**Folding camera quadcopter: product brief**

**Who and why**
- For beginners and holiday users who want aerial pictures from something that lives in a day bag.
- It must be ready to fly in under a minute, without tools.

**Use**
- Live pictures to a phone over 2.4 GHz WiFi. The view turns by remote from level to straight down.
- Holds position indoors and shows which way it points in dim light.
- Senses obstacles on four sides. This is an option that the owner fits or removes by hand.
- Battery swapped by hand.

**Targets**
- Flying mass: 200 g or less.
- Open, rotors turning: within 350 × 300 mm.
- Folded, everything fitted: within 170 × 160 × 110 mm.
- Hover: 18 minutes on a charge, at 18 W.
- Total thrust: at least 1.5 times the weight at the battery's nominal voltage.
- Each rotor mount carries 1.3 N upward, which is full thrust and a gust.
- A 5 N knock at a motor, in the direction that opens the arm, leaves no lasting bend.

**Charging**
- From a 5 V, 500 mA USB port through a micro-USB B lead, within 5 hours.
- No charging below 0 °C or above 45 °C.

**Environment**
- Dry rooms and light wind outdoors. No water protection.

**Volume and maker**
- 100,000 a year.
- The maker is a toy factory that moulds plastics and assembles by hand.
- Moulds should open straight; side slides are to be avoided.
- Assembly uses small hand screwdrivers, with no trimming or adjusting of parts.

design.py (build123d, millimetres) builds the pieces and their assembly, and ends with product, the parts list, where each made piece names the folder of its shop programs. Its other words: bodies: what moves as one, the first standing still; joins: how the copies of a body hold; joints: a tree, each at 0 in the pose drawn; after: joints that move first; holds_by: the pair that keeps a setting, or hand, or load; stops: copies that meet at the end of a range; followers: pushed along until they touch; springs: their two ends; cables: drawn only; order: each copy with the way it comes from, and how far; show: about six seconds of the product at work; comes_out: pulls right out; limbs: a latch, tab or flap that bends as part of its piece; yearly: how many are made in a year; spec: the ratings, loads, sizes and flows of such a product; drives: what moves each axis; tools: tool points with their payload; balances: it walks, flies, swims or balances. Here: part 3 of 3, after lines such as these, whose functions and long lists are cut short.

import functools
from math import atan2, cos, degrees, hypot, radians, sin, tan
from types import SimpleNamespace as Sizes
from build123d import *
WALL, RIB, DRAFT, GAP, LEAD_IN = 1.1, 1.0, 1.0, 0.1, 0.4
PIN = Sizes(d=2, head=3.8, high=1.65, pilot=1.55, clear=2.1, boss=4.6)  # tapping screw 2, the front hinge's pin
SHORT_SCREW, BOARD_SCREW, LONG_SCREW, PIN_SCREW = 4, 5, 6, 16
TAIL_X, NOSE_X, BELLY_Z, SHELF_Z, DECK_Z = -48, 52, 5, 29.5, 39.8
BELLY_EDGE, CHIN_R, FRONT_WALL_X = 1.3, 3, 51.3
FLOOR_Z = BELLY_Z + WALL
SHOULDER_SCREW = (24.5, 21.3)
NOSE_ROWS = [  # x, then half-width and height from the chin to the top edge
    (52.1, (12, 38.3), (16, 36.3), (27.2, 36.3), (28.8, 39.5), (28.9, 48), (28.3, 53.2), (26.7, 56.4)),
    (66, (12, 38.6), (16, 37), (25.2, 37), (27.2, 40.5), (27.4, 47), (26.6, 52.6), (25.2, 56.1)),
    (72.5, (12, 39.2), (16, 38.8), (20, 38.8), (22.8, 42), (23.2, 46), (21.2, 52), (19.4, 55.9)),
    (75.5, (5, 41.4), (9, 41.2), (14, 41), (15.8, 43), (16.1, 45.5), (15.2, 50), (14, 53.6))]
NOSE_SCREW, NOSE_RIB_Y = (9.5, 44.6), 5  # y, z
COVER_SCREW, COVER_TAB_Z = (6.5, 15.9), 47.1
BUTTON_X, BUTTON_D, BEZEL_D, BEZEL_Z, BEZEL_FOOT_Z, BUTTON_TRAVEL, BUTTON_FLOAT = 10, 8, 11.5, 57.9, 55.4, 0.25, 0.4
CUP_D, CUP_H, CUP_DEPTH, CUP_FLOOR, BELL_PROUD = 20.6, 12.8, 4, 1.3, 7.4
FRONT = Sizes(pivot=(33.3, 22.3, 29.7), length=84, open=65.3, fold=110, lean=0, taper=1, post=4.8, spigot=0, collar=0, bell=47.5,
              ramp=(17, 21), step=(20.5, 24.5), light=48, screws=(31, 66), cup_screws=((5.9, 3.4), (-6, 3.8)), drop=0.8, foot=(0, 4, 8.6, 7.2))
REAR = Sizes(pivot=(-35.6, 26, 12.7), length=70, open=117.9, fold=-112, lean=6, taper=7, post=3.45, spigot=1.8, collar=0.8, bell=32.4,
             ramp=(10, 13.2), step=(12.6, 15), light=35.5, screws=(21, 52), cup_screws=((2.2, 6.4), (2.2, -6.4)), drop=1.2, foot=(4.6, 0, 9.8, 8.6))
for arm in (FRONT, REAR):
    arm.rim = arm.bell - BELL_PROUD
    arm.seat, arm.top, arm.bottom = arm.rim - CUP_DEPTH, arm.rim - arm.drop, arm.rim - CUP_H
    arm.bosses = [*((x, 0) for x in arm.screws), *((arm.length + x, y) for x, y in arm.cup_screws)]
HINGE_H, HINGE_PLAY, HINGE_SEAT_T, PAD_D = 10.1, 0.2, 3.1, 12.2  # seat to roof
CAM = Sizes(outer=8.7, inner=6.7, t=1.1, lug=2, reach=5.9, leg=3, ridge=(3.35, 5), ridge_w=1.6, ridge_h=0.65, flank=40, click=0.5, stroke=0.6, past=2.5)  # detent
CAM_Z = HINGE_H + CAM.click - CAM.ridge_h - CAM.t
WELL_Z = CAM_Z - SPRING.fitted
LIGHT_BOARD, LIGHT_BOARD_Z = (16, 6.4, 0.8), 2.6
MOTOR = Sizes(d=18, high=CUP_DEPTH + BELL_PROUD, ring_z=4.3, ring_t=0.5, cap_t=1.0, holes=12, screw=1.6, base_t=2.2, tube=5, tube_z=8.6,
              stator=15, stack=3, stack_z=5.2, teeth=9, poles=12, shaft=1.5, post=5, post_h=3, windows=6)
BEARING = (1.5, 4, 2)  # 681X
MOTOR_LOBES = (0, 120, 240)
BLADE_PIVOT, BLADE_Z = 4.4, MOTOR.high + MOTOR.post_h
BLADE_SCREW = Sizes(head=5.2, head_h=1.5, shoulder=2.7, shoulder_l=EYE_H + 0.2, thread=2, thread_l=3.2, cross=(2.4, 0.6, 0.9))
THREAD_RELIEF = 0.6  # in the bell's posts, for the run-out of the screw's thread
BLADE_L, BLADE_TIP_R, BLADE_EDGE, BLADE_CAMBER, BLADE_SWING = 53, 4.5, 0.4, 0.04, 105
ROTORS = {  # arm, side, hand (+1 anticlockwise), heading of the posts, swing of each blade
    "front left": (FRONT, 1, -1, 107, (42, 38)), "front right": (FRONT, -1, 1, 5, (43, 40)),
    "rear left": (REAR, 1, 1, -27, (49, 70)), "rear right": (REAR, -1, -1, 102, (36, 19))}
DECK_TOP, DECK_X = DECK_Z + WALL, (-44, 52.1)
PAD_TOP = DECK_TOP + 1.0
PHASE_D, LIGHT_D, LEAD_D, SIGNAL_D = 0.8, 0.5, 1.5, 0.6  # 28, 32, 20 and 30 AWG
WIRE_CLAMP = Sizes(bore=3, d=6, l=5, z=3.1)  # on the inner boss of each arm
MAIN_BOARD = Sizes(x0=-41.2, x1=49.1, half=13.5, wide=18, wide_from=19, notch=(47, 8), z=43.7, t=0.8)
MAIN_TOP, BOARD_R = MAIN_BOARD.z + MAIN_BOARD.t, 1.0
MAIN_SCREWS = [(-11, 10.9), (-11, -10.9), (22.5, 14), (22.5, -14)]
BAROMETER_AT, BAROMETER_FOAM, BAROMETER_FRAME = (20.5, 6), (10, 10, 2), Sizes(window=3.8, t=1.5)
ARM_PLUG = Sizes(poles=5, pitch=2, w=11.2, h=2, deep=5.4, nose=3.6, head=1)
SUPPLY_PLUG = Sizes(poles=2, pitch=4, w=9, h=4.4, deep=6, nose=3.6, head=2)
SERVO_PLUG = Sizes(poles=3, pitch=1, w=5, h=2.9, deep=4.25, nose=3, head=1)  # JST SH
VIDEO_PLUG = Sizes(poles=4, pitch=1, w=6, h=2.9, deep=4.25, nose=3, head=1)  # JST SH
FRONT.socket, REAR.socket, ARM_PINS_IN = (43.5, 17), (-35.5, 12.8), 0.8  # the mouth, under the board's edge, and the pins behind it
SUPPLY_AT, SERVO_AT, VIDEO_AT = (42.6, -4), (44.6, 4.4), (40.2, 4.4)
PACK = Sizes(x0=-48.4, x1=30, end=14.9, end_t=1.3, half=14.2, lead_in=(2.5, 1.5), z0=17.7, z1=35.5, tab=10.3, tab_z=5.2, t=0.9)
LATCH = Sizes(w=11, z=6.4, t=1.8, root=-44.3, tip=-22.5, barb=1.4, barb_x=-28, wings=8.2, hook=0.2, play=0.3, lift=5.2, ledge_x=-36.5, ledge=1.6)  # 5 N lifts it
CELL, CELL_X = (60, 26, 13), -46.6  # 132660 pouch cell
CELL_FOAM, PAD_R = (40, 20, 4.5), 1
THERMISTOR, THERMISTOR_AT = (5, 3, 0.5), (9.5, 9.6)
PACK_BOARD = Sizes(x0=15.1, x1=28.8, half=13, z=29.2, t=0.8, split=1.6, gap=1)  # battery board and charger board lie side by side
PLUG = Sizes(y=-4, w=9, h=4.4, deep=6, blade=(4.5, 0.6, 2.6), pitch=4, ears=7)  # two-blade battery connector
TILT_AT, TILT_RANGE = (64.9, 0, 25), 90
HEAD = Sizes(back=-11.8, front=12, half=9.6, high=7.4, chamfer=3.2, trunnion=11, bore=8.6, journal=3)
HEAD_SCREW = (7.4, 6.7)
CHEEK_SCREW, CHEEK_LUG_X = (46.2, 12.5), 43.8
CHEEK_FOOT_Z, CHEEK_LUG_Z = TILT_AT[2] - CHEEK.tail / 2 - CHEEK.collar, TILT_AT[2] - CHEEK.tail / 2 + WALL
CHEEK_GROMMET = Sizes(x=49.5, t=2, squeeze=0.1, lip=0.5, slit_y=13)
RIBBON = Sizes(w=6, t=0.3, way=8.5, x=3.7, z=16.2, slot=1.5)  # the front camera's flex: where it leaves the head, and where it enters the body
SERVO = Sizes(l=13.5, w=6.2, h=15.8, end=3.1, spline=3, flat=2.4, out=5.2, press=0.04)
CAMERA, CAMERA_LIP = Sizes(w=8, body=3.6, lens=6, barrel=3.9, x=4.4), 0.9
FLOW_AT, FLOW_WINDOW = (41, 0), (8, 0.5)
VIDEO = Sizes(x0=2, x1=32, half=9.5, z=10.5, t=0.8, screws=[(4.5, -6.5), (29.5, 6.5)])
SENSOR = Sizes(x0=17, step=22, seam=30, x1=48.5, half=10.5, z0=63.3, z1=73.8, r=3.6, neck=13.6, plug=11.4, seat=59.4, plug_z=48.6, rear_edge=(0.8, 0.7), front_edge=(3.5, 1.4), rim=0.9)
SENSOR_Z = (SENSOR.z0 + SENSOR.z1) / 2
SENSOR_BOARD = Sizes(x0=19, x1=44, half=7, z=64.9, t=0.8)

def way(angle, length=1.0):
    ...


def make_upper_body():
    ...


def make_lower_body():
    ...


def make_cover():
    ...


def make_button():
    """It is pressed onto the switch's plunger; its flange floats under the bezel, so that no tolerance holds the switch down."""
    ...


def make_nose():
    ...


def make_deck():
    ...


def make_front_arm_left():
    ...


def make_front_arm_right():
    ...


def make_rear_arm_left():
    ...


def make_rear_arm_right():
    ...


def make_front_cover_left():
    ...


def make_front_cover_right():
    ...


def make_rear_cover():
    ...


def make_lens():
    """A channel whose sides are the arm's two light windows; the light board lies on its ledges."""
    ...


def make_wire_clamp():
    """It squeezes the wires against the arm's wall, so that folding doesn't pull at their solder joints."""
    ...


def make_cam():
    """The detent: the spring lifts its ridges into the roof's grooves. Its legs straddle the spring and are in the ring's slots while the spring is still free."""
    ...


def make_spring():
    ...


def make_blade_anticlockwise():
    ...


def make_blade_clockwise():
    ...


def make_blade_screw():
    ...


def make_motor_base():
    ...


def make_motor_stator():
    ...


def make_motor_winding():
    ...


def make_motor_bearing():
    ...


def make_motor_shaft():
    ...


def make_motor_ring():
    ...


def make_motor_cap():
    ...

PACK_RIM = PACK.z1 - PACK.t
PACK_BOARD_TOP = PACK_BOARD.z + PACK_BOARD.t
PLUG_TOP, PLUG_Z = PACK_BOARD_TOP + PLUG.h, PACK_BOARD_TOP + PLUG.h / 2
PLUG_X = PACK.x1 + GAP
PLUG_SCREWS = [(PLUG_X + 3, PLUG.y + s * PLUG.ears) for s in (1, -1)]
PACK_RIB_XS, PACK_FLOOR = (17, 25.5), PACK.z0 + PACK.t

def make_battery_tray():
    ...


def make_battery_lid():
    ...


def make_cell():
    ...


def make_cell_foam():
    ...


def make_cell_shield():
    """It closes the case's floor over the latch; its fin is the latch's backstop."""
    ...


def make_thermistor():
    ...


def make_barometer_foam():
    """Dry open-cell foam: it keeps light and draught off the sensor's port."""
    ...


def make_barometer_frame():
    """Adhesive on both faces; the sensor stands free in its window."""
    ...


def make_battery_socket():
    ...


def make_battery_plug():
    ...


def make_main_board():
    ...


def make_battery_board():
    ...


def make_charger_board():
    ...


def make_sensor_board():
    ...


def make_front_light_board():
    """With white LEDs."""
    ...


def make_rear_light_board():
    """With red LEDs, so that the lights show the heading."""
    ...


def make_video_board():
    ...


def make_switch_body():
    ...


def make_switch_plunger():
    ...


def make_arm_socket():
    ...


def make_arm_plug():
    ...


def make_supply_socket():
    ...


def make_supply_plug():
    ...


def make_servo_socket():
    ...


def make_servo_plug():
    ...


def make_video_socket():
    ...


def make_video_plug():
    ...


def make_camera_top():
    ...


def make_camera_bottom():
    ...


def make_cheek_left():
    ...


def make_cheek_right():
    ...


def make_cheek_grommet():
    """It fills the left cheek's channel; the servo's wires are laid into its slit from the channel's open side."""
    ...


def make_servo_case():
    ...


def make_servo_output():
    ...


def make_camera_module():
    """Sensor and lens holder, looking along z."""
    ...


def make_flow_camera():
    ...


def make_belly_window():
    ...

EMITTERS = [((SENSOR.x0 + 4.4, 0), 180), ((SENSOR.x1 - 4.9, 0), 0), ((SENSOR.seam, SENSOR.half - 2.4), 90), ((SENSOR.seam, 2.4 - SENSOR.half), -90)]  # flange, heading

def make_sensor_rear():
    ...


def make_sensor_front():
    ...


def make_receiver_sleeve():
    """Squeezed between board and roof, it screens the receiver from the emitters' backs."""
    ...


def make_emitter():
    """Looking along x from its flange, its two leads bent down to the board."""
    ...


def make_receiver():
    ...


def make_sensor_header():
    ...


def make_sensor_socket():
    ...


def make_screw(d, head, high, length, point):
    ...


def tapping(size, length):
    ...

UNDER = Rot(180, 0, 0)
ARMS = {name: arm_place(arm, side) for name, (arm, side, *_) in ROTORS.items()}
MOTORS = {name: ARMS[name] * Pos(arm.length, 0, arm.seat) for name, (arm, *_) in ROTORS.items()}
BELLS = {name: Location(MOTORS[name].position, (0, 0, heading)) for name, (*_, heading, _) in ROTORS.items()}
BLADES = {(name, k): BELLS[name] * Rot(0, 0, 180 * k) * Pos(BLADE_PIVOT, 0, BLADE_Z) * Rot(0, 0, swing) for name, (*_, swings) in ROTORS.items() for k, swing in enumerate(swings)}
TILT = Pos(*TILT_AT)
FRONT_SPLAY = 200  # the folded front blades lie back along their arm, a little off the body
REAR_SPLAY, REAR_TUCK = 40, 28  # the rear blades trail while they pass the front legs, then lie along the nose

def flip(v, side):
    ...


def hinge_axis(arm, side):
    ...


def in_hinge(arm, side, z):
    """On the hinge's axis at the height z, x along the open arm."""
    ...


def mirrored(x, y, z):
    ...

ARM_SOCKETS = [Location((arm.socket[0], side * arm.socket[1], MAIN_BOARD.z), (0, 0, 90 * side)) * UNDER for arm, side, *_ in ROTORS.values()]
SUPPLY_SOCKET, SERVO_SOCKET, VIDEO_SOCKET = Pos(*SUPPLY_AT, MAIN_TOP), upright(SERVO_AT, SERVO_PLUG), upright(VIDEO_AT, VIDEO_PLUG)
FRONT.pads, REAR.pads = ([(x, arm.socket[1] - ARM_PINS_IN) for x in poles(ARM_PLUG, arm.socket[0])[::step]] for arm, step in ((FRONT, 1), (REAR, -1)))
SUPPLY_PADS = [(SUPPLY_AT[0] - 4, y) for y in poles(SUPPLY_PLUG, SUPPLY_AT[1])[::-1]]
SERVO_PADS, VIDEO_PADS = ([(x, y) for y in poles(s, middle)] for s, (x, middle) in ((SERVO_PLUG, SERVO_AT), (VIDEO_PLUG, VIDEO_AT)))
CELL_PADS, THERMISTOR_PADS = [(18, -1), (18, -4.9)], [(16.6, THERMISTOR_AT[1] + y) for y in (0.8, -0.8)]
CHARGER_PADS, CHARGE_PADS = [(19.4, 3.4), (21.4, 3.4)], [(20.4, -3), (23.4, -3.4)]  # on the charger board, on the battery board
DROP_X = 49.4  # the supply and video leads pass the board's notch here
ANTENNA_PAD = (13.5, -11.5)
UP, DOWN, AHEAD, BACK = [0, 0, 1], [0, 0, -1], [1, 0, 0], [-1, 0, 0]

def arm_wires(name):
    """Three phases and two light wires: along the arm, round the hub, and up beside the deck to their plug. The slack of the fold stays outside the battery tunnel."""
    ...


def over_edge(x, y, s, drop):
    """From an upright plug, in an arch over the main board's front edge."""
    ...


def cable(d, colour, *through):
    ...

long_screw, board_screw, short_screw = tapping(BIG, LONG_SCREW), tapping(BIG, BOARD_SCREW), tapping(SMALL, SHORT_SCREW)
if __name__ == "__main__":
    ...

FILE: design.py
    motor_screw, pin_screw = make_screw(MOTOR.screw, 3.2, 1.3, 3, 0.2), tapping(PIN, PIN_SCREW)
    arms = [(ARMS[name], arm, side) for name, (arm, side, *_) in ROTORS.items()]
    assembly = Compound(children=[
        Pos() * make_lower_body(),  # Lower body-1
        Pos() * make_upper_body(),  # Upper body-1
        Pos() * make_deck(),  # Deck-1
        Pos() * make_nose(),  # Nose cap-1
        Pos() * make_cover(),  # Smoked cover-1
        Pos(BUTTON_X, 0, 0) * make_button(),  # Power button-1
        ARMS["front left"] * make_front_arm_left(),  # Left front arm-1
        ARMS["front right"] * make_front_arm_right(),  # Right front arm-1
        ARMS["rear left"] * make_rear_arm_left(),  # Left rear arm-1
        ARMS["rear right"] * make_rear_arm_right(),  # Right rear arm-1
        ARMS["front left"] * make_front_cover_left(),  # Left front arm cover-1
        ARMS["front right"] * make_front_cover_right(),  # Right front arm cover-1
        *[at * make_rear_cover() for at, arm, _ in arms if arm is REAR],  # Rear arm cover
        *[at * Pos(arm.light, 0, arm.bottom) * make_lens() for at, arm, _ in arms],  # Light lens
        *[at * Pos(arm.light, 0, arm.bottom + LIGHT_BOARD_Z) * make_front_light_board() for at, arm, _ in arms if arm is FRONT],  # Front light board
        *[at * Pos(arm.light, 0, arm.bottom + LIGHT_BOARD_Z) * make_rear_light_board() for at, arm, _ in arms if arm is REAR],  # Rear light board
        *[at * Pos(arm.screws[0], 0, arm.bottom + WIRE_CLAMP.z) * make_wire_clamp() for at, arm, _ in arms],  # Wire clamp
        *[in_hinge(arm, side, WELL_Z) * make_spring() for _, arm, side in arms],  # Detent spring
        *[in_hinge(arm, side, CAM_Z) * make_cam() for _, arm, side in arms],  # Detent cam
        *[at * make_motor_base() for at in MOTORS.values()],  # Motor base
        *[at * make_motor_stator() for at in MOTORS.values()],  # Motor stator
        *[at * make_motor_winding() for at in MOTORS.values()],  # Motor winding
        *[at * Pos(0, 0, z) * make_motor_bearing() for at in MOTORS.values() for z in (1.2, MOTOR.tube_z - BEARING[2])],  # Motor bearing
        *[at * make_motor_shaft() for at in BELLS.values()],  # Motor shaft
        *[at * make_motor_ring() for at in BELLS.values()],  # Motor magnet ring
        *[at * make_motor_cap() for at in BELLS.values()],  # Motor bell cap
        *[at * Pos(0, 0, GAP) * make_blade_clockwise() for (name, _), at in BLADES.items() if ROTORS[name][2] < 0],  # Clockwise blade
        *[at * Pos(0, 0, GAP) * make_blade_anticlockwise() for (name, _), at in BLADES.items() if ROTORS[name][2] > 0],  # Anticlockwise blade
        *[at * make_blade_screw() for at in BLADES.values()],  # Blade screw
        *[at * Pos(way(a, MOTOR.holes / 2)) * Pos(0, 0, -CUP_FLOOR) * UNDER * motor_screw for at in MOTORS.values() for a in MOTOR_LOBES],  # Motor screw
        *[at * Pos(x, side * y, arm.bottom + 0.25) * UNDER * short_screw for at, arm, side in arms for x, y in arm.bosses],  # Small screw
        *[at * UNDER * short_screw for at in mirrored(*COVER_SCREW, COVER_TAB_Z - WALL)],  # Small screw
        *[TILT * at * UNDER * short_screw for at in mirrored(*HEAD_SCREW, -RIB)],  # Small screw
        *[Pos(x, y, PLUG_TOP - RIB) * UNDER * short_screw for x, y in PLUG_SCREWS],  # Small screw
        *[Pos(x, y, VIDEO.z + VIDEO.t) * short_screw for x, y in VIDEO.screws],  # Small screw
        *[at * Pos(0, 0, arm.pivot[2] - HINGE_SEAT_T) * UNDER * long_screw for at, arm, _ in arms if arm is REAR],  # Rear hinge screw
        *[at * long_screw for at in mirrored(*CHEEK_SCREW, CHEEK_LUG_Z)],  # Cheek screw
        *[at * Pos(0, 0, PAD_TOP) * pin_screw for at, arm, _ in arms if arm is FRONT],  # Front hinge screw
        *[Pos(x, y, MAIN_TOP) * board_screw for x, y in MAIN_SCREWS],  # Shell screw
        *[at * UNDER * board_screw for at in mirrored(*SHOULDER_SCREW, DECK_Z)],  # Shell screw
        *[at * Rot(0, -90, 0) * board_screw for at in mirrored(NOSE_ROWS[0][0] - 1.25, *NOSE_SCREW)],  # Shell screw
        Pos(0, 0, MAIN_BOARD.z) * make_main_board(),  # Main board-1
        Pos(BUTTON_X, 0, MAIN_TOP) * make_switch_body(),  # Switch body-1
        Pos(BUTTON_X, 0, MAIN_TOP) * make_switch_plunger(),  # Switch plunger-1
        Pos(*BAROMETER_AT, MAIN_TOP) * make_barometer_frame(),  # Barometer frame-1
        Pos(*BAROMETER_AT, MAIN_TOP + BAROMETER_FRAME.t) * make_barometer_foam(),  # Barometer foam-1
        *[at * make_arm_socket() for at in ARM_SOCKETS],  # Arm socket
        *[at * make_arm_plug() for at in ARM_SOCKETS],  # Arm plug
        SUPPLY_SOCKET * make_supply_socket(),  # Supply socket-1
        SUPPLY_SOCKET * make_supply_plug(),  # Supply plug-1
        SERVO_SOCKET * make_servo_socket(),  # Servo socket-1
        SERVO_SOCKET * make_servo_plug(),  # Servo plug-1
        VIDEO_SOCKET * make_video_socket(),  # Video socket-1
        VIDEO_SOCKET * make_video_plug(),  # Video plug-1
        Pos() * make_sensor_socket(),  # Sensor socket-1
        Pos() * make_video_board(),  # Video board-1
        Pos(*FLOW_AT, FLOOR_Z + 0.4) * make_flow_camera(),  # Downward camera-1
        Pos(*FLOW_AT, BELLY_Z) * make_belly_window(),  # Belly window-1
        Pos() * make_battery_plug(),  # Battery plug-1
        Pos() * make_battery_tray(),  # Battery tray-1
        Pos() * make_battery_lid(),  # Battery lid-1
        Pos() * make_cell_shield(),  # Cell shield-1
        Pos(CELL_X, 0, PACK_FLOOR) * make_cell(),  # Cell-1
        Pos(*THERMISTOR_AT, PACK_FLOOR + CELL[2]) * make_thermistor(),  # Cell thermistor-1
        Pos(CELL_X + CELL[0] / 2, 0, PACK_RIM - CELL_FOAM[2]) * make_cell_foam(),  # Cell foam-1
        Pos(0, 0, PACK_BOARD.z) * make_battery_board(),  # Battery board-1
        Pos() * make_battery_socket(),  # Battery socket-1
        Pos(0, 0, PACK_BOARD.z) * make_charger_board(),  # Charger board-1
        TILT * make_camera_top(),  # Camera top shell-1
        TILT * make_camera_bottom(),  # Camera bottom shell-1
        TILT * make_cheek_left(),  # Left camera cheek-1
        TILT * make_cheek_right(),  # Right camera cheek-1

        Pos(CHEEK_GROMMET.x, 0, TILT_AT[2]) * Plane.YZ.location * make_cheek_grommet(),  # Camera grommet-1
        TILT * make_servo_case(),  # Servo case-1
        TILT * make_servo_output(),  # Servo output-1
        TILT * Pos(CAMERA.x, 0, 0) * Rot(0, 90, 0) * make_camera_module(),  # Front camera-1
        Pos() * make_sensor_rear(),  # Sensor rear shell-1
        Pos() * make_sensor_front(),  # Sensor front shell-1
        Pos(0, 0, SENSOR_BOARD.z) * make_sensor_board(),  # Sensor board-1
        *[Location((*at, SENSOR_Z), (0, 0, heading)) * make_emitter() for at, heading in EMITTERS],  # Infrared emitter
        Pos(SENSOR.seam, 0, 0) * make_receiver(),  # Infrared receiver-1
        Pos(SENSOR.seam, 0, 0) * make_receiver_sleeve(),  # Receiver sleeve-1
        Pos() * make_sensor_header(),  # Sensor header-1
    ])


# ==== Product
def copies(piece, first, count=1):
    return [f"{piece}-{first + k}" for k in range(count)]


def put(names, side=None, travel=30):
    return {"put": [names] if isinstance(names, str) else names, **({"from": side, "travel": travel} if side else {})}


def made(folder, material="ABS", finish="#1e1e20 plastic", **more):
    return {"folder": folder, "material": material, "finish": finish, **more}


def bought(name, material, finish, grams, **more):
    return {"bought": name, "material": material, "finish": finish, "grams": grams, **more}


def tapped(d, pitch, at, z0, z1, male=False):
    return {"male": male, "d": d, "pitch": pitch, "from": [at.X, at.Y, z0], "to": [at.X, at.Y, z1]}


def parked(name, heading):
    """The rotor and its blades, turned so that both blades lie along the arm (0: outward), splayed by the heading."""
    arm, side, _, posts, swings = ROTORS[name]
    turn = (side * (arm.open + heading) - 90 - posts + 180) % 360 - 180
    return {f"{name} rotor": turn, f"{name} blade 1": 90 - swings[0], f"{name} blade 2": -90 - swings[1]}


def spun(turns, pose):
    return {f"{name} rotor": pose[f"{name} rotor"] + 360 * turns * hand for name, (_, _, hand, *_) in ROTORS.items()}


def folded(name):
    return {f"{name} fold": ROTORS[name][0].fold * ROTORS[name][1]}


OUTRUNNER = "brushless outrunner motor 1503, 3600 rpm/V, 3.7 V 15 W"
TILT_SERVO = "digital nano servo 1.7 g, 3.7 V 0.5 W"
TACT_SWITCH = "tactile switch 6 x 6 x 5, 12 V 50 mA"
bodies, joins, joints, stops, drives, followers, springs, arm_groups, blade_steps = {"body": []}, [], [], [], [], [], [], [], []
blade_count = {1: 0, -1: 0}
for n, (name, (arm, side, hand, heading, swings)) in enumerate(ROTORS.items(), 1):
    end, flank = name.split()
    link, spring, cam = f"{flank.capitalize()} {end} arm-1", f"Detent spring-{n}", f"Detent cam-{n}"
    light_board = f"Front light board-{n}" if arm is FRONT else f"Rear light board-{n - 2}"
    cover, roof = (f"{flank.capitalize()} front arm cover-1", "Deck-1") if arm is FRONT else (f"Rear arm cover-{n - 2}", "Upper body-1")
    stator = [f"Motor base-{n}", f"Motor stator-{n}", f"Motor winding-{n}", *copies("Motor bearing", 2 * n - 1, 2)]
    bell = [f"Motor magnet ring-{n}", f"Motor bell cap-{n}", f"Motor shaft-{n}"]
    motor_screws, cover_screws = copies("Motor screw", 3 * n - 2, 3), copies("Small screw", 4 * n - 3, 4)
    bodies[f"{name} arm"] = [link, cover, spring, f"Light lens-{n}", light_board, f"Wire clamp-{n}", *stator, *motor_screws, *cover_screws]
    bodies[f"{name} cam"] = [cam]
    bodies[f"{name} rotor"] = [*bell, *copies("Blade screw", 2 * n - 1, 2)]
    joins += [[light_board, f"Light lens-{n}", "glue"], [f"Wire clamp-{n}", link, "press"]]
    joins += [[screw, stator[0], "glue"] for screw in motor_screws] + [[screw, bell[1], "glue"] for screw in copies("Blade screw", 2 * n - 1, 2)]
    # The rear arms fold first: they lean, so that their motors pass under the front arms' roots.
    first = parked(name, REAR_SPLAY) if arm is REAR else {**parked(f"rear {flank}", REAR_TUCK), **folded(f"rear {flank}"), **parked(name, FRONT_SPLAY)}
    joints.append({"name": f"{name} fold", "type": "hinge", "on": "body", "moves": f"{name} arm", "at": flip(arm.pivot, side), "axis": hinge_axis(arm, side),
                   "range": sorted((0, side * arm.fold)), "holds_by": [cam, roof], "after": first, "lifted": True})
    well, seat = (flip(tuple(in_hinge(arm, side, z).position), 1) for z in (WELL_Z, CAM_Z))
    joints.append({"name": f"{name} detent", "type": "slide", "on": f"{name} arm", "moves": f"{name} cam", "at": seat, "axis": [-v for v in hinge_axis(arm, side)], "range": [0, CAM.stroke]})
    followers.append({"joint": f"{name} detent", "between": [cam, roof], "toward": -1})
    springs.append({"copy": spring, "from": [f"{name} arm", well], "to": [f"{name} cam", seat]})
    stops += [{"joint": f"{name} fold", "at": at, "between": [link, shell]} for at, shell in ((0, "Lower body-1"), (side * arm.fold, "Lower body-1" if arm is FRONT else roof))]
    joints.append({"name": f"{name} rotor", "type": "hinge", "on": f"{name} arm", "moves": f"{name} rotor", "at": list(MOTORS[name].position), "axis": UP})
    drives.append({"joint": f"{name} rotor", "by": [f"Motor stator-{n}", f"Motor magnet ring-{n}"], "rated": 0.008, "peak": 0.01, "speed": 13300 * 6})  # the peak is what the bridge's 4 A give
    for k, swing in enumerate(swings):
        blade_count[hand] += 1
        blade = f"{'Anticlockwise' if hand > 0 else 'Clockwise'} blade-{blade_count[hand]}"
        bodies[f"{name} blade {k + 1}"] = [blade]
        joints.append({"name": f"{name} blade {k + 1}", "type": "hinge", "on": f"{name} rotor", "moves": f"{name} blade {k + 1}", "at": list(BLADES[name, k].position), "axis": UP,
                       "range": [-BLADE_SWING - swing, BLADE_SWING - swing], "holds_by": "load"})
        blade_steps += [put(blade, UP, 10), put(f"Blade screw-{2 * n - 1 + k}", UP, 10)]
    arm_groups.append({"group": f"{name} arm", "steps": [
        put(link), put([*stator, *bell], UP, 15), put(motor_screws, DOWN, 15),
        {"group": f"{name} light", "steps": [put(f"Light lens-{n}"), put(light_board, UP, 10)]}, put(f"@{name} light", DOWN, 15),
        put(f"Wire clamp-{n}", DOWN, 15), put(cover, DOWN, 15), put(cover_screws, DOWN, 10)]})

STRAIGHT = {f"{name} blade {k + 1}": -swing for name, (*_, swings) in ROTORS.items() for k, swing in enumerate(swings)}
PARKED, TUCKED = ({joint: value for name, (arm, *_) in ROTORS.items() for joint, value in parked(name, rear if arm is REAR else FRONT_SPLAY).items()} for rear in (REAR_SPLAY, REAR_TUCK))
LATCH_ROOT = [LATCH.root, 0, LATCH.z + LATCH.t / 2]
COVER_SCREWS, HEAD_SCREWS, EAR_SCREWS, VIDEO_SCREWS = (copies("Small screw", first, 2) for first in (17, 19, 21, 23))
LEADS = [*((f"Arm socket-{n}", f"Arm plug-{n}") for n in range(1, 5)), *((f"{lead} socket-1", f"{lead} plug-1") for lead in ("Supply", "Servo", "Video"))]
SUPPLY_HEAD, SUPPLY_Z = SUPPLY_AT[0] + SUPPLY_PLUG.head, MAIN_TOP + SUPPLY_PLUG.h / 2
tx, _, tz = TILT_AT

product = {
    "name": "Folding camera quadcopter",
    "yearly": 100000,
    "pieces": {
        "Lower body": made("lower_body"), "Upper body": made("upper_body"), "Deck": made("deck"), "Nose cap": made("nose"),
        "Smoked cover": made("cover", "PC", "#0c0c0e plastic"), "Power button": made("button"),
        "Left front arm": made("front_arm_left"), "Right front arm": made("front_arm_right"),
        "Left rear arm": made("rear_arm_left"), "Right rear arm": made("rear_arm_right"),
        "Left front arm cover": made("front_cover_left"), "Right front arm cover": made("front_cover_right"), "Rear arm cover": made("rear_cover"),
        "Light lens": made("lens", "PC", "#e4e4e4 plastic"),
        "Detent spring": made("spring", "spring steel", "steel"), "Detent cam": made("cam", "acetal (POM)", "black plastic"),
        "Clockwise blade": made("blade_clockwise", "PA6", "#a89c94 plastic"), "Anticlockwise blade": made("blade_anticlockwise", "PA6", "#a89c94 plastic"),
        "Blade screw": made("blade_screw", "cold-heading steel C10C", "blackened steel", threads=[tapped(BLADE_SCREW.thread, 0.4, Vector(), 0, -BLADE_SCREW.thread_l, True)]),
        "Battery tray": made("battery_tray", finish="#2c2c2e plastic"), "Battery lid": made("battery_lid", finish="#2c2c2e plastic"),
        "Camera top shell": made("camera_top"), "Camera bottom shell": made("camera_bottom"),
        "Left camera cheek": made("cheek_left"), "Right camera cheek": made("cheek_right"), "Camera grommet": made("cheek_grommet", "TPE", "black rubber"),
        "Sensor rear shell": made("sensor_rear", finish="#2c2c2e plastic"), "Sensor front shell": made("sensor_front", finish="#2c2c2e plastic"),
        "Belly window": made("belly_window", "PC", "clear"), "Cell shield": made("cell_shield", finish="#2c2c2e plastic"), "Receiver sleeve": made("receiver_sleeve", "TPE", "black rubber"),
        "Cell foam": made("cell_foam", "foam", "black foam"), "Barometer foam": made("barometer_foam", "foam", "black foam"), "Barometer frame": made("barometer_frame", "foam", "black foam"),
        "Main board": made("main_board", "FR4", "black plastic"), "Battery board": made("battery_board", "FR4", "green plastic"), "Charger board": made("charger_board", "FR4", "green plastic"),
        "Sensor board": made("sensor_board", "FR4", "green plastic"), "Front light board": made("front_light_board", "FR4", "white plastic"), "Rear light board": made("rear_light_board", "FR4", "red plastic"),
        "Motor base": bought(OUTRUNNER, "aluminium", "aluminium", 0.5, threads=[tapped(MOTOR.screw, 0.35, way(a, MOTOR.holes / 2), 0, MOTOR.base_t) for a in MOTOR_LOBES]),
        "Motor stator": bought(OUTRUNNER, "steel", "dark grey paint", 1.6), "Motor winding": bought(OUTRUNNER, "copper", "copper", 1.7),
        "Motor bearing": bought(OUTRUNNER, "steel", "steel", 0.12), "Motor shaft": bought(OUTRUNNER, "steel", "chrome", 0.2),
        "Motor magnet ring": bought(OUTRUNNER, "steel", "chrome", 2.4),
        "Motor bell cap": bought(OUTRUNNER, "aluminium", "#242426 paint", 0.65, threads=[tapped(BLADE_SCREW.thread, 0.4, way(a, BLADE_PIVOT), BLADE_Z - THREAD_RELIEF, MOTOR.high - MOTOR.cap_t) for a in (0, 180)]),
        "Servo case": bought(TILT_SERVO, "ABS", "black plastic", 1.6), "Servo output": bought(TILT_SERVO, "acetal (POM)", "white plastic", 0.1),
        "Front camera": bought("HD camera module on ribbon, 120 degree lens, 3.3 V 0.3 W", "PC", "black plastic", 0.8),
        "Downward camera": bought("optical-flow camera module on ribbon, 3.3 V 0.1 W", "PC", "black plastic", 0.5),
        "Video board": bought("2.4 GHz WiFi video transmitter module, 3.7 V 1 W", "FR4", "#1c4f9c plastic", 2.5),
        "Cell": bought("lithium-polymer pouch cell 132660, 3.7 V 1800 mAh 25C", "aluminium", "aluminium", 37),
        "Battery plug": bought("two-blade battery plug with ears, 20 A", "PA6", "black plastic", 0.6),
        "Battery socket": bought("two-blade battery socket, 20 A", "PA6", "black plastic", 0.5),
        "Wire clamp": bought("foam tube 3 x 6, cut 5 long", "foam", "black foam", 0.02),
        "Cell thermistor": bought("film thermistor, NTC 10k", "PC", "orange plastic", 0.02),
        "Arm socket": bought("keyed side-entry socket, 5 poles at 2 mm, 5 A", "PA6", "white plastic", 0.15), "Arm plug": bought("keyed crimp plug, 5 poles at 2 mm, 5 A", "PA6", "white plastic", 0.1),
        "Supply socket": bought("keyed side-entry socket, 2 poles at 4 mm, 20 A", "PA6", "black plastic", 0.4), "Supply plug": bought("keyed crimp plug, 2 poles at 4 mm, 20 A", "PA6", "black plastic", 0.35),
        "Servo socket": bought("JST SH top-entry socket, 3 poles, 1 A", "PA6", "white plastic", 0.06), "Servo plug": bought("JST SH plug, 3 poles, 1 A", "PA6", "white plastic", 0.04),
        "Video socket": bought("JST SH top-entry socket, 4 poles, 1 A", "PA6", "white plastic", 0.07), "Video plug": bought("JST SH plug, 4 poles, 1 A", "PA6", "white plastic", 0.05),
        "Switch body": bought(TACT_SWITCH, "PA6", "steel", 0.2), "Switch plunger": bought(TACT_SWITCH, "PA6", "black plastic", 0.03),
        "Infrared emitter": bought("infrared LED T-1 940 nm, 1.3 V 50 mA", "PC", "#101018 plastic", 0.08),
        "Infrared receiver": bought("38 kHz infrared receiver with dome lens, 3.3 V", "PC", "#101018 plastic", 0.25),
        "Sensor header": bought("board-to-board plug, stacking header of 4 pins at 2 mm", "PA6", "black plastic", 0.5),
        "Sensor socket": bought("pin socket, 4 pins at 2 mm", "PA6", "black plastic", 0.15),
        "Motor screw": {"bought": "ISO7045 M1.6x3"}, "Small screw": {"bought": "TAPPING 1.4x4"},
        "Shell screw": {"bought": "TAPPING 1.7x5"}, "Rear hinge screw": {"bought": "TAPPING 1.7x6"}, "Cheek screw": {"bought": "TAPPING 1.7x6"}, "Front hinge screw": {"bought": "TAPPING 2x16"},
    },
    "bodies": {**bodies,
               "camera": ["Camera top shell-1", "Camera bottom shell-1", "Servo case-1", "Front camera-1", *HEAD_SCREWS],
               "battery": ["Battery tray-1", "Battery lid-1", "Cell shield-1", "Cell-1", "Cell thermistor-1", "Cell foam-1", "Battery board-1", "Battery socket-1", "Charger board-1"],
               "button": ["Power button-1", "Switch plunger-1"]},
    "joins": [*joins,
              ["Battery lid-1", "Battery tray-1", "weld"], ["Cell foam-1", "Battery lid-1", "glue"], ["Cell shield-1", "Battery tray-1", "glue"], ["Cell-1", "Battery tray-1", "glue"],
              ["Cell thermistor-1", "Cell-1", "glue"], ["Battery socket-1", "Battery board-1", "solder"],
              *(join for socket, plug in LEADS for join in ([socket, "Main board-1", "solder"], [plug, socket, "press"])),  # sprung contacts hold each plug
              ["Switch body-1", "Main board-1", "solder"], ["Sensor socket-1", "Main board-1", "solder"], ["Power button-1", "Switch plunger-1", "press"],
              ["Barometer frame-1", "Main board-1", "glue"], ["Barometer foam-1", "Barometer frame-1", "glue"], ["Servo output-1", "Right camera cheek-1", "press"],
              ["Camera grommet-1", "Left camera cheek-1", "press"], ["Belly window-1", "Lower body-1", "glue"], ["Downward camera-1", "Lower body-1", "glue"],
              *([part, "Sensor board-1", "solder"] for part in (*copies("Infrared emitter", 1, 4), "Infrared receiver-1", "Sensor header-1")),
              ["Sensor rear shell-1", "Sensor front shell-1", "glue"], ["Receiver sleeve-1", "Infrared receiver-1", "press"],
              ["Sensor header-1", "Sensor socket-1", "press"], ["Sensor rear shell-1", "Smoked cover-1", "snap"]],  # the module pulls off by hand
    "joints": [*joints,
               {"name": "camera tilt", "type": "hinge", "on": "body", "moves": "camera", "at": list(TILT_AT), "axis": [0, 1, 0], "range": [0, TILT_RANGE]},
               {"name": "battery", "type": "slide", "on": "body", "moves": "battery", "at": [PACK.x0, 0, PACK.z0], "axis": BACK, "range": [0, 80], "comes_out": True,
                "after": {"latch": LATCH.lift}, "holds_by": ["Battery tray-1", "Lower body-1"]},
               {"name": "power button", "type": "slide", "on": "body", "moves": "button", "at": [BUTTON_X, 0, BEZEL_Z], "axis": DOWN, "range": [0, BUTTON_TRAVEL], "holds_by": ["Switch plunger-1", "Switch body-1"]}],
    "limbs": [{"name": "latch", "of": "Battery tray-1", "box": [[LATCH.root, -LATCH.wings - 1, BELLY_Z - 1], [LATCH.tip + 1, LATCH.wings + 1, LATCH.z + LATCH.t + 1]], "at": LATCH_ROOT, "axis": [0, -1, 0], "range": [0, LATCH.lift]}],
    "stops": [*stops,
              {"joint": "battery", "at": 0, "between": ["Battery socket-1", "Battery plug-1"]},
              {"joint": "power button", "at": BUTTON_TRAVEL, "between": ["Switch plunger-1", "Switch body-1"]}],
    "followers": followers,
    "springs": springs,
    "drives": [*drives, {"joint": "camera tilt", "by": ["Servo output-1", "Servo case-1"], "rated": 0.007, "peak": 0.015, "speed": 300}],
    "tools": [{"on": "Front camera-1", "at": [tx + HEAD.front, 0, tz], "payload_kg": 0}],
    "balances": True,
    # Rails: PACK, 3.7 V from the cell through a 25 A fuse, the protection switch (it trips from 21 A), socket and plug: 5.5 A in hover, 14 A at full thrust, 17 A peak (20 AWG pair).
    #        VBAT, PACK through the main board's two high-side transistors, which the power switch turns on and the processor keeps on. Switched off, only PACK is live.
    #        +3V3, 0.2 A, from PACK through the main board's regulator, which starts and stops with VBAT.
    # Motors: each has its own three-phase bridge and controller on the main board, 3.4 A at full thrust and 4 A peak, through three 28 AWG wires; back-EMF is the only feedback.
    # Arm lights: white LEDs in front, red at the rear, each board with the resistor for its colour; VBAT through one transistor, 10 mA an arm, two 32 AWG wires in the arm's plug. Tilt servo: VBAT and a pulse output, three wires.
    # Video module: VBAT, 0.3 A, and a serial port, four wires; it feeds both cameras through their ribbons.
    # Obstacle module: +3V3 and a two-wire bus, by its header; its own controller fires the four emitters in turn, and so knows which side echoes.
    # Charging: 5 V, 0.5 A at the charger board's USB socket, by two wires to the protected side of the battery board, between 0 and 45 degrees C at the cell's thermistor.
    # Stop: the handset stops the bridges, the power switch takes VBAT off them, and pulling the battery isolates everything.
    "cables": [
        *(wire for name in ROTORS for wire in arm_wires(name)),
        *(cable(LEAD_D, colour, ("body", (PLUG_X + PLUG.deep, y, PLUG_Z), AHEAD), ("body", (SUPPLY_HEAD, y, PLUG_Z), AHEAD), ("body", (DROP_X, y, PLUG_Z + DROP_X - SUPPLY_HEAD), UP),
                ("body", (DROP_X, y, SUPPLY_Z - DROP_X + SUPPLY_HEAD), UP), ("body", (SUPPLY_HEAD, y, SUPPLY_Z), BACK)) for (_, y), colour in zip(SUPPLY_PADS, ("red", "black"))),
        *(cable(LEAD_D, colour, ("battery", (CELL_X + CELL[0], y, PACK_BOARD.z - 5.1), AHEAD), ("battery", (x, y, PACK_BOARD.z), UP)) for (x, y), colour in zip(CELL_PADS, ("red", "black"))),
        *(cable(0.3, "black", ("battery", (THERMISTOR_AT[0] + THERMISTOR[0] / 2, y, PACK_FLOOR + CELL[2] + THERMISTOR[2] / 2), AHEAD), ("battery", (PACK_BOARD.x0 - 0.2, y, PACK_FLOOR + CELL[2] + THERMISTOR[2] / 2), AHEAD),
                ("battery", (x, y, PACK_BOARD_TOP), DOWN)) for x, y in THERMISTOR_PADS),
        *(cable(SIGNAL_D, colour, ("battery", (*a, PACK_BOARD.z), DOWN), ("battery", ((a[0] + b[0]) / 2, (a[1] + b[1]) / 2, PACK_BOARD.z - 3), (b[0] - a[0], b[1] - a[1], 0)), ("battery", (*b, PACK_BOARD.z), UP))
          for a, b, colour in zip(CHARGER_PADS, CHARGE_PADS, ("red", "black"))),
        *(cable(SIGNAL_D, colour, *over_edge(*pad, VIDEO_PLUG, DROP_X), ("body", (42, k - 5.5, 21), (-1, -0.5, -1)), ("body", (31.5, k - 8, VIDEO.z + 2.2), BACK))
          for k, (pad, colour) in enumerate(zip(VIDEO_PADS, ("red", "black", "white", "yellow")))),
        *(cable(LIGHT_D, colour, *over_edge(*pad, SERVO_PLUG, DROP_X - 1.2), ("body", (45.5, y - 2, tz + 4), (0, 0.7, -1)), ("body", (CHEEK_GROMMET.x - RIB, y, tz), AHEAD),
                ("body", (CHEEK_GROMMET.x + CHEEK_GROMMET.t + RIB, y, tz), AHEAD), ("body", (tx - 6.5, 13.3, tz + dz), AHEAD), ("body", (tx - 3, 13.3, tz + dz), AHEAD), ("camera", (tx - 1, SERVO.h / 2, tz + dz), (0, -1, 0)))
          for pad, y, dz, colour in zip(SERVO_PADS, (11.5, 12.1, 12.7), (-0.6, 0, 0.6), ("black", "red", "orange"))),
        cable(RIBBON.t, "orange", ("camera", (tx + CAMERA.x, 0, tz - CAMERA.w / 2 + 1), (-1, 0, -1)), ("camera", (tx + RIBBON.x, 0, tz - HEAD.high + WALL), DOWN), ("camera", (tx + RIBBON.x, 0, tz - HEAD.high), DOWN),
              ("body", (tx - 7, 0, RIBBON.z - 3.5), BACK), ("body", (FRONT_WALL_X + 1.5, 0, RIBBON.z), BACK), ("body", (FRONT_WALL_X - 3, 0, RIBBON.z), BACK), ("body", (25.5, 0, VIDEO.z + 2.2), (-1, 0, -0.5))),  # it hangs in a loop under the head
        cable(0.3, "orange", ("body", (FLOW_AT[0] - CAMERA.w / 2, 0, FLOOR_Z + 3.6), BACK), ("body", (31.5, 0, VIDEO.z + 1.7), BACK)),
        cable(0.6, "grey", ("body", (*ANTENNA_PAD, MAIN_BOARD.z), DOWN), ("body", (8, -15.9, DECK_TOP + 0.35), BACK), ("body", (-16, -15.9, DECK_TOP + 0.35), BACK)),  # control antenna
        cable(0.8, "grey", ("body", (9, 2, VIDEO.z + 1.6), BACK), ("body", (VIDEO.x0, 3, VIDEO.z + 1.6), (-1, 0.3, 0)), ("body", (-9, 9.8, FLOOR_Z + 0.5), BACK), ("body", (-22, 9.8, FLOOR_Z + 0.5), BACK))],  # WiFi antenna
    "order": [
        put("Lower body-1"), put("Belly window-1", DOWN, 10), put("Downward camera-1", UP, 45), put("Video board-1", UP, 45), put(VIDEO_SCREWS, UP, 45),
        {"group": "camera", "steps": [
            put("Camera bottom shell-1"), put(["Servo case-1", "Servo output-1"], UP, 15), put("Front camera-1", UP, 15), put("Camera top shell-1", UP, 15), put(HEAD_SCREWS, DOWN, 15),
            {"group": "left cheek", "steps": [put("Left camera cheek-1"), put("Camera grommet-1", [0, -1, 0], 10)]}, put("@left cheek", [0, 1, 0], 15), put("Right camera cheek-1", [0, -1, 0], 15)]},
        put("@camera", UP, 35), put(copies("Cheek screw", 1, 2), UP, 35),
        *(step for group in arm_groups for step in (group, put("@" + group["group"], UP, 45))),
        put(copies("Detent spring", 1, 4), UP, 40), put(copies("Detent cam", 1, 4), UP, 40),
        {"group": "deck", "steps": [put("Deck-1"), put("Battery plug-1", DOWN, 25), put(EAR_SCREWS, DOWN, 25), put("Nose cap-1", AHEAD, 15), put(copies("Shell screw", 7, 2), BACK, 10)]},
        put("@deck", UP, 45), put(copies("Front hinge screw", 1, 2), UP, 25),
        {"group": "main board", "steps": [put("Main board-1"), put(["Switch body-1", "Switch plunger-1"], UP, 10), put(copies("Arm socket", 1, 4), DOWN, 10),
                                          put(["Sensor socket-1", "Supply socket-1", "Servo socket-1", "Video socket-1", "Barometer frame-1"], UP, 10), put("Barometer foam-1", UP, 10)]},
        put("@main board", UP, 25), put(copies("Shell screw", 1, 4), UP, 25),
        *({"put": [f"Arm plug-{n}"], "path": [[0, side * (ARM_PLUG.nose + 1.4), 0], [0, 0, 20]]} for n, (_, side, *_) in enumerate(ROTORS.values(), 1)),
        {"put": ["Supply plug-1"], "path": [[SUPPLY_PLUG.nose + 0.4, 0, 0], [0, 0, 20]]}, put(["Servo plug-1", "Video plug-1"], UP, 15), put("Power button-1", UP, 15),
        {"group": "top", "steps": [put("Upper body-1"), put("Smoked cover-1", DOWN, 55), put(COVER_SCREWS, DOWN, 40)]},
        put("@top", UP, 55), put([*copies("Rear hinge screw", 1, 2), *copies("Shell screw", 5, 2)], DOWN, 45),
        *blade_steps,
        {"group": "obstacle module", "steps": [
            put("Sensor board-1"), put([*copies("Infrared emitter", 1, 4), "Infrared receiver-1"], UP, 15), put("Receiver sleeve-1", UP, 15), put("Sensor header-1", DOWN, 10),
            put("Sensor rear shell-1", BACK, 25), put("Sensor front shell-1", AHEAD, 25)]},
        put("@obstacle module", UP, 25),
        {"group": "battery", "steps": [
            put("Battery tray-1"), put("Cell shield-1", UP, 25), put("Cell-1", UP, 25), put("Cell thermistor-1", UP, 10),
            {"group": "battery board", "steps": [put("Battery board-1"), put("Battery socket-1", UP, 10)]}, put("@battery board", UP, 15), put("Charger board-1", UP, 15),
            {"group": "battery lid", "steps": [put("Battery lid-1"), put("Cell foam-1", DOWN, 10)]}, put("@battery lid", UP, 15)]},
        put("@battery", BACK, 90)],
    "show": [
        {"move": {"power button": BUTTON_TRAVEL}, "seconds": 0.2}, {"move": {"power button": 0}, "light": True, "seconds": 0.2},
        {"move": {**STRAIGHT, **spun(1, PARKED)}, "seconds": 0.7},
        {"move": {**spun(4, PARKED), "camera tilt": TILT_RANGE}, "seconds": 1.3, "steady": True}, {"move": {**spun(6, PARKED), "camera tilt": 0}, "seconds": 1.0, "steady": True},
        {"move": {**PARKED, **spun(6, PARKED)}, "seconds": 0.6},
        {"move": {**folded("rear left"), **folded("rear right")}, "seconds": 1.0}, {"move": spun(6, TUCKED), "seconds": 0.2}, {"move": {**folded("front left"), **folded("front right")}, "seconds": 1.0}],
    "spec": {"grams": 161, "volts": 3.7, "watts": 18, "run_hours": 0.3,
             "loads": [{"on": f"Motor bell cap-{n}", "newtons": 1.3, "way": UP, "at": list((at * Pos(0, 0, MOTOR.high)).position)} for n, at in enumerate(MOTORS.values(), 1)]},  # full thrust, 0.9 N on a fresh cell, and a gust
}
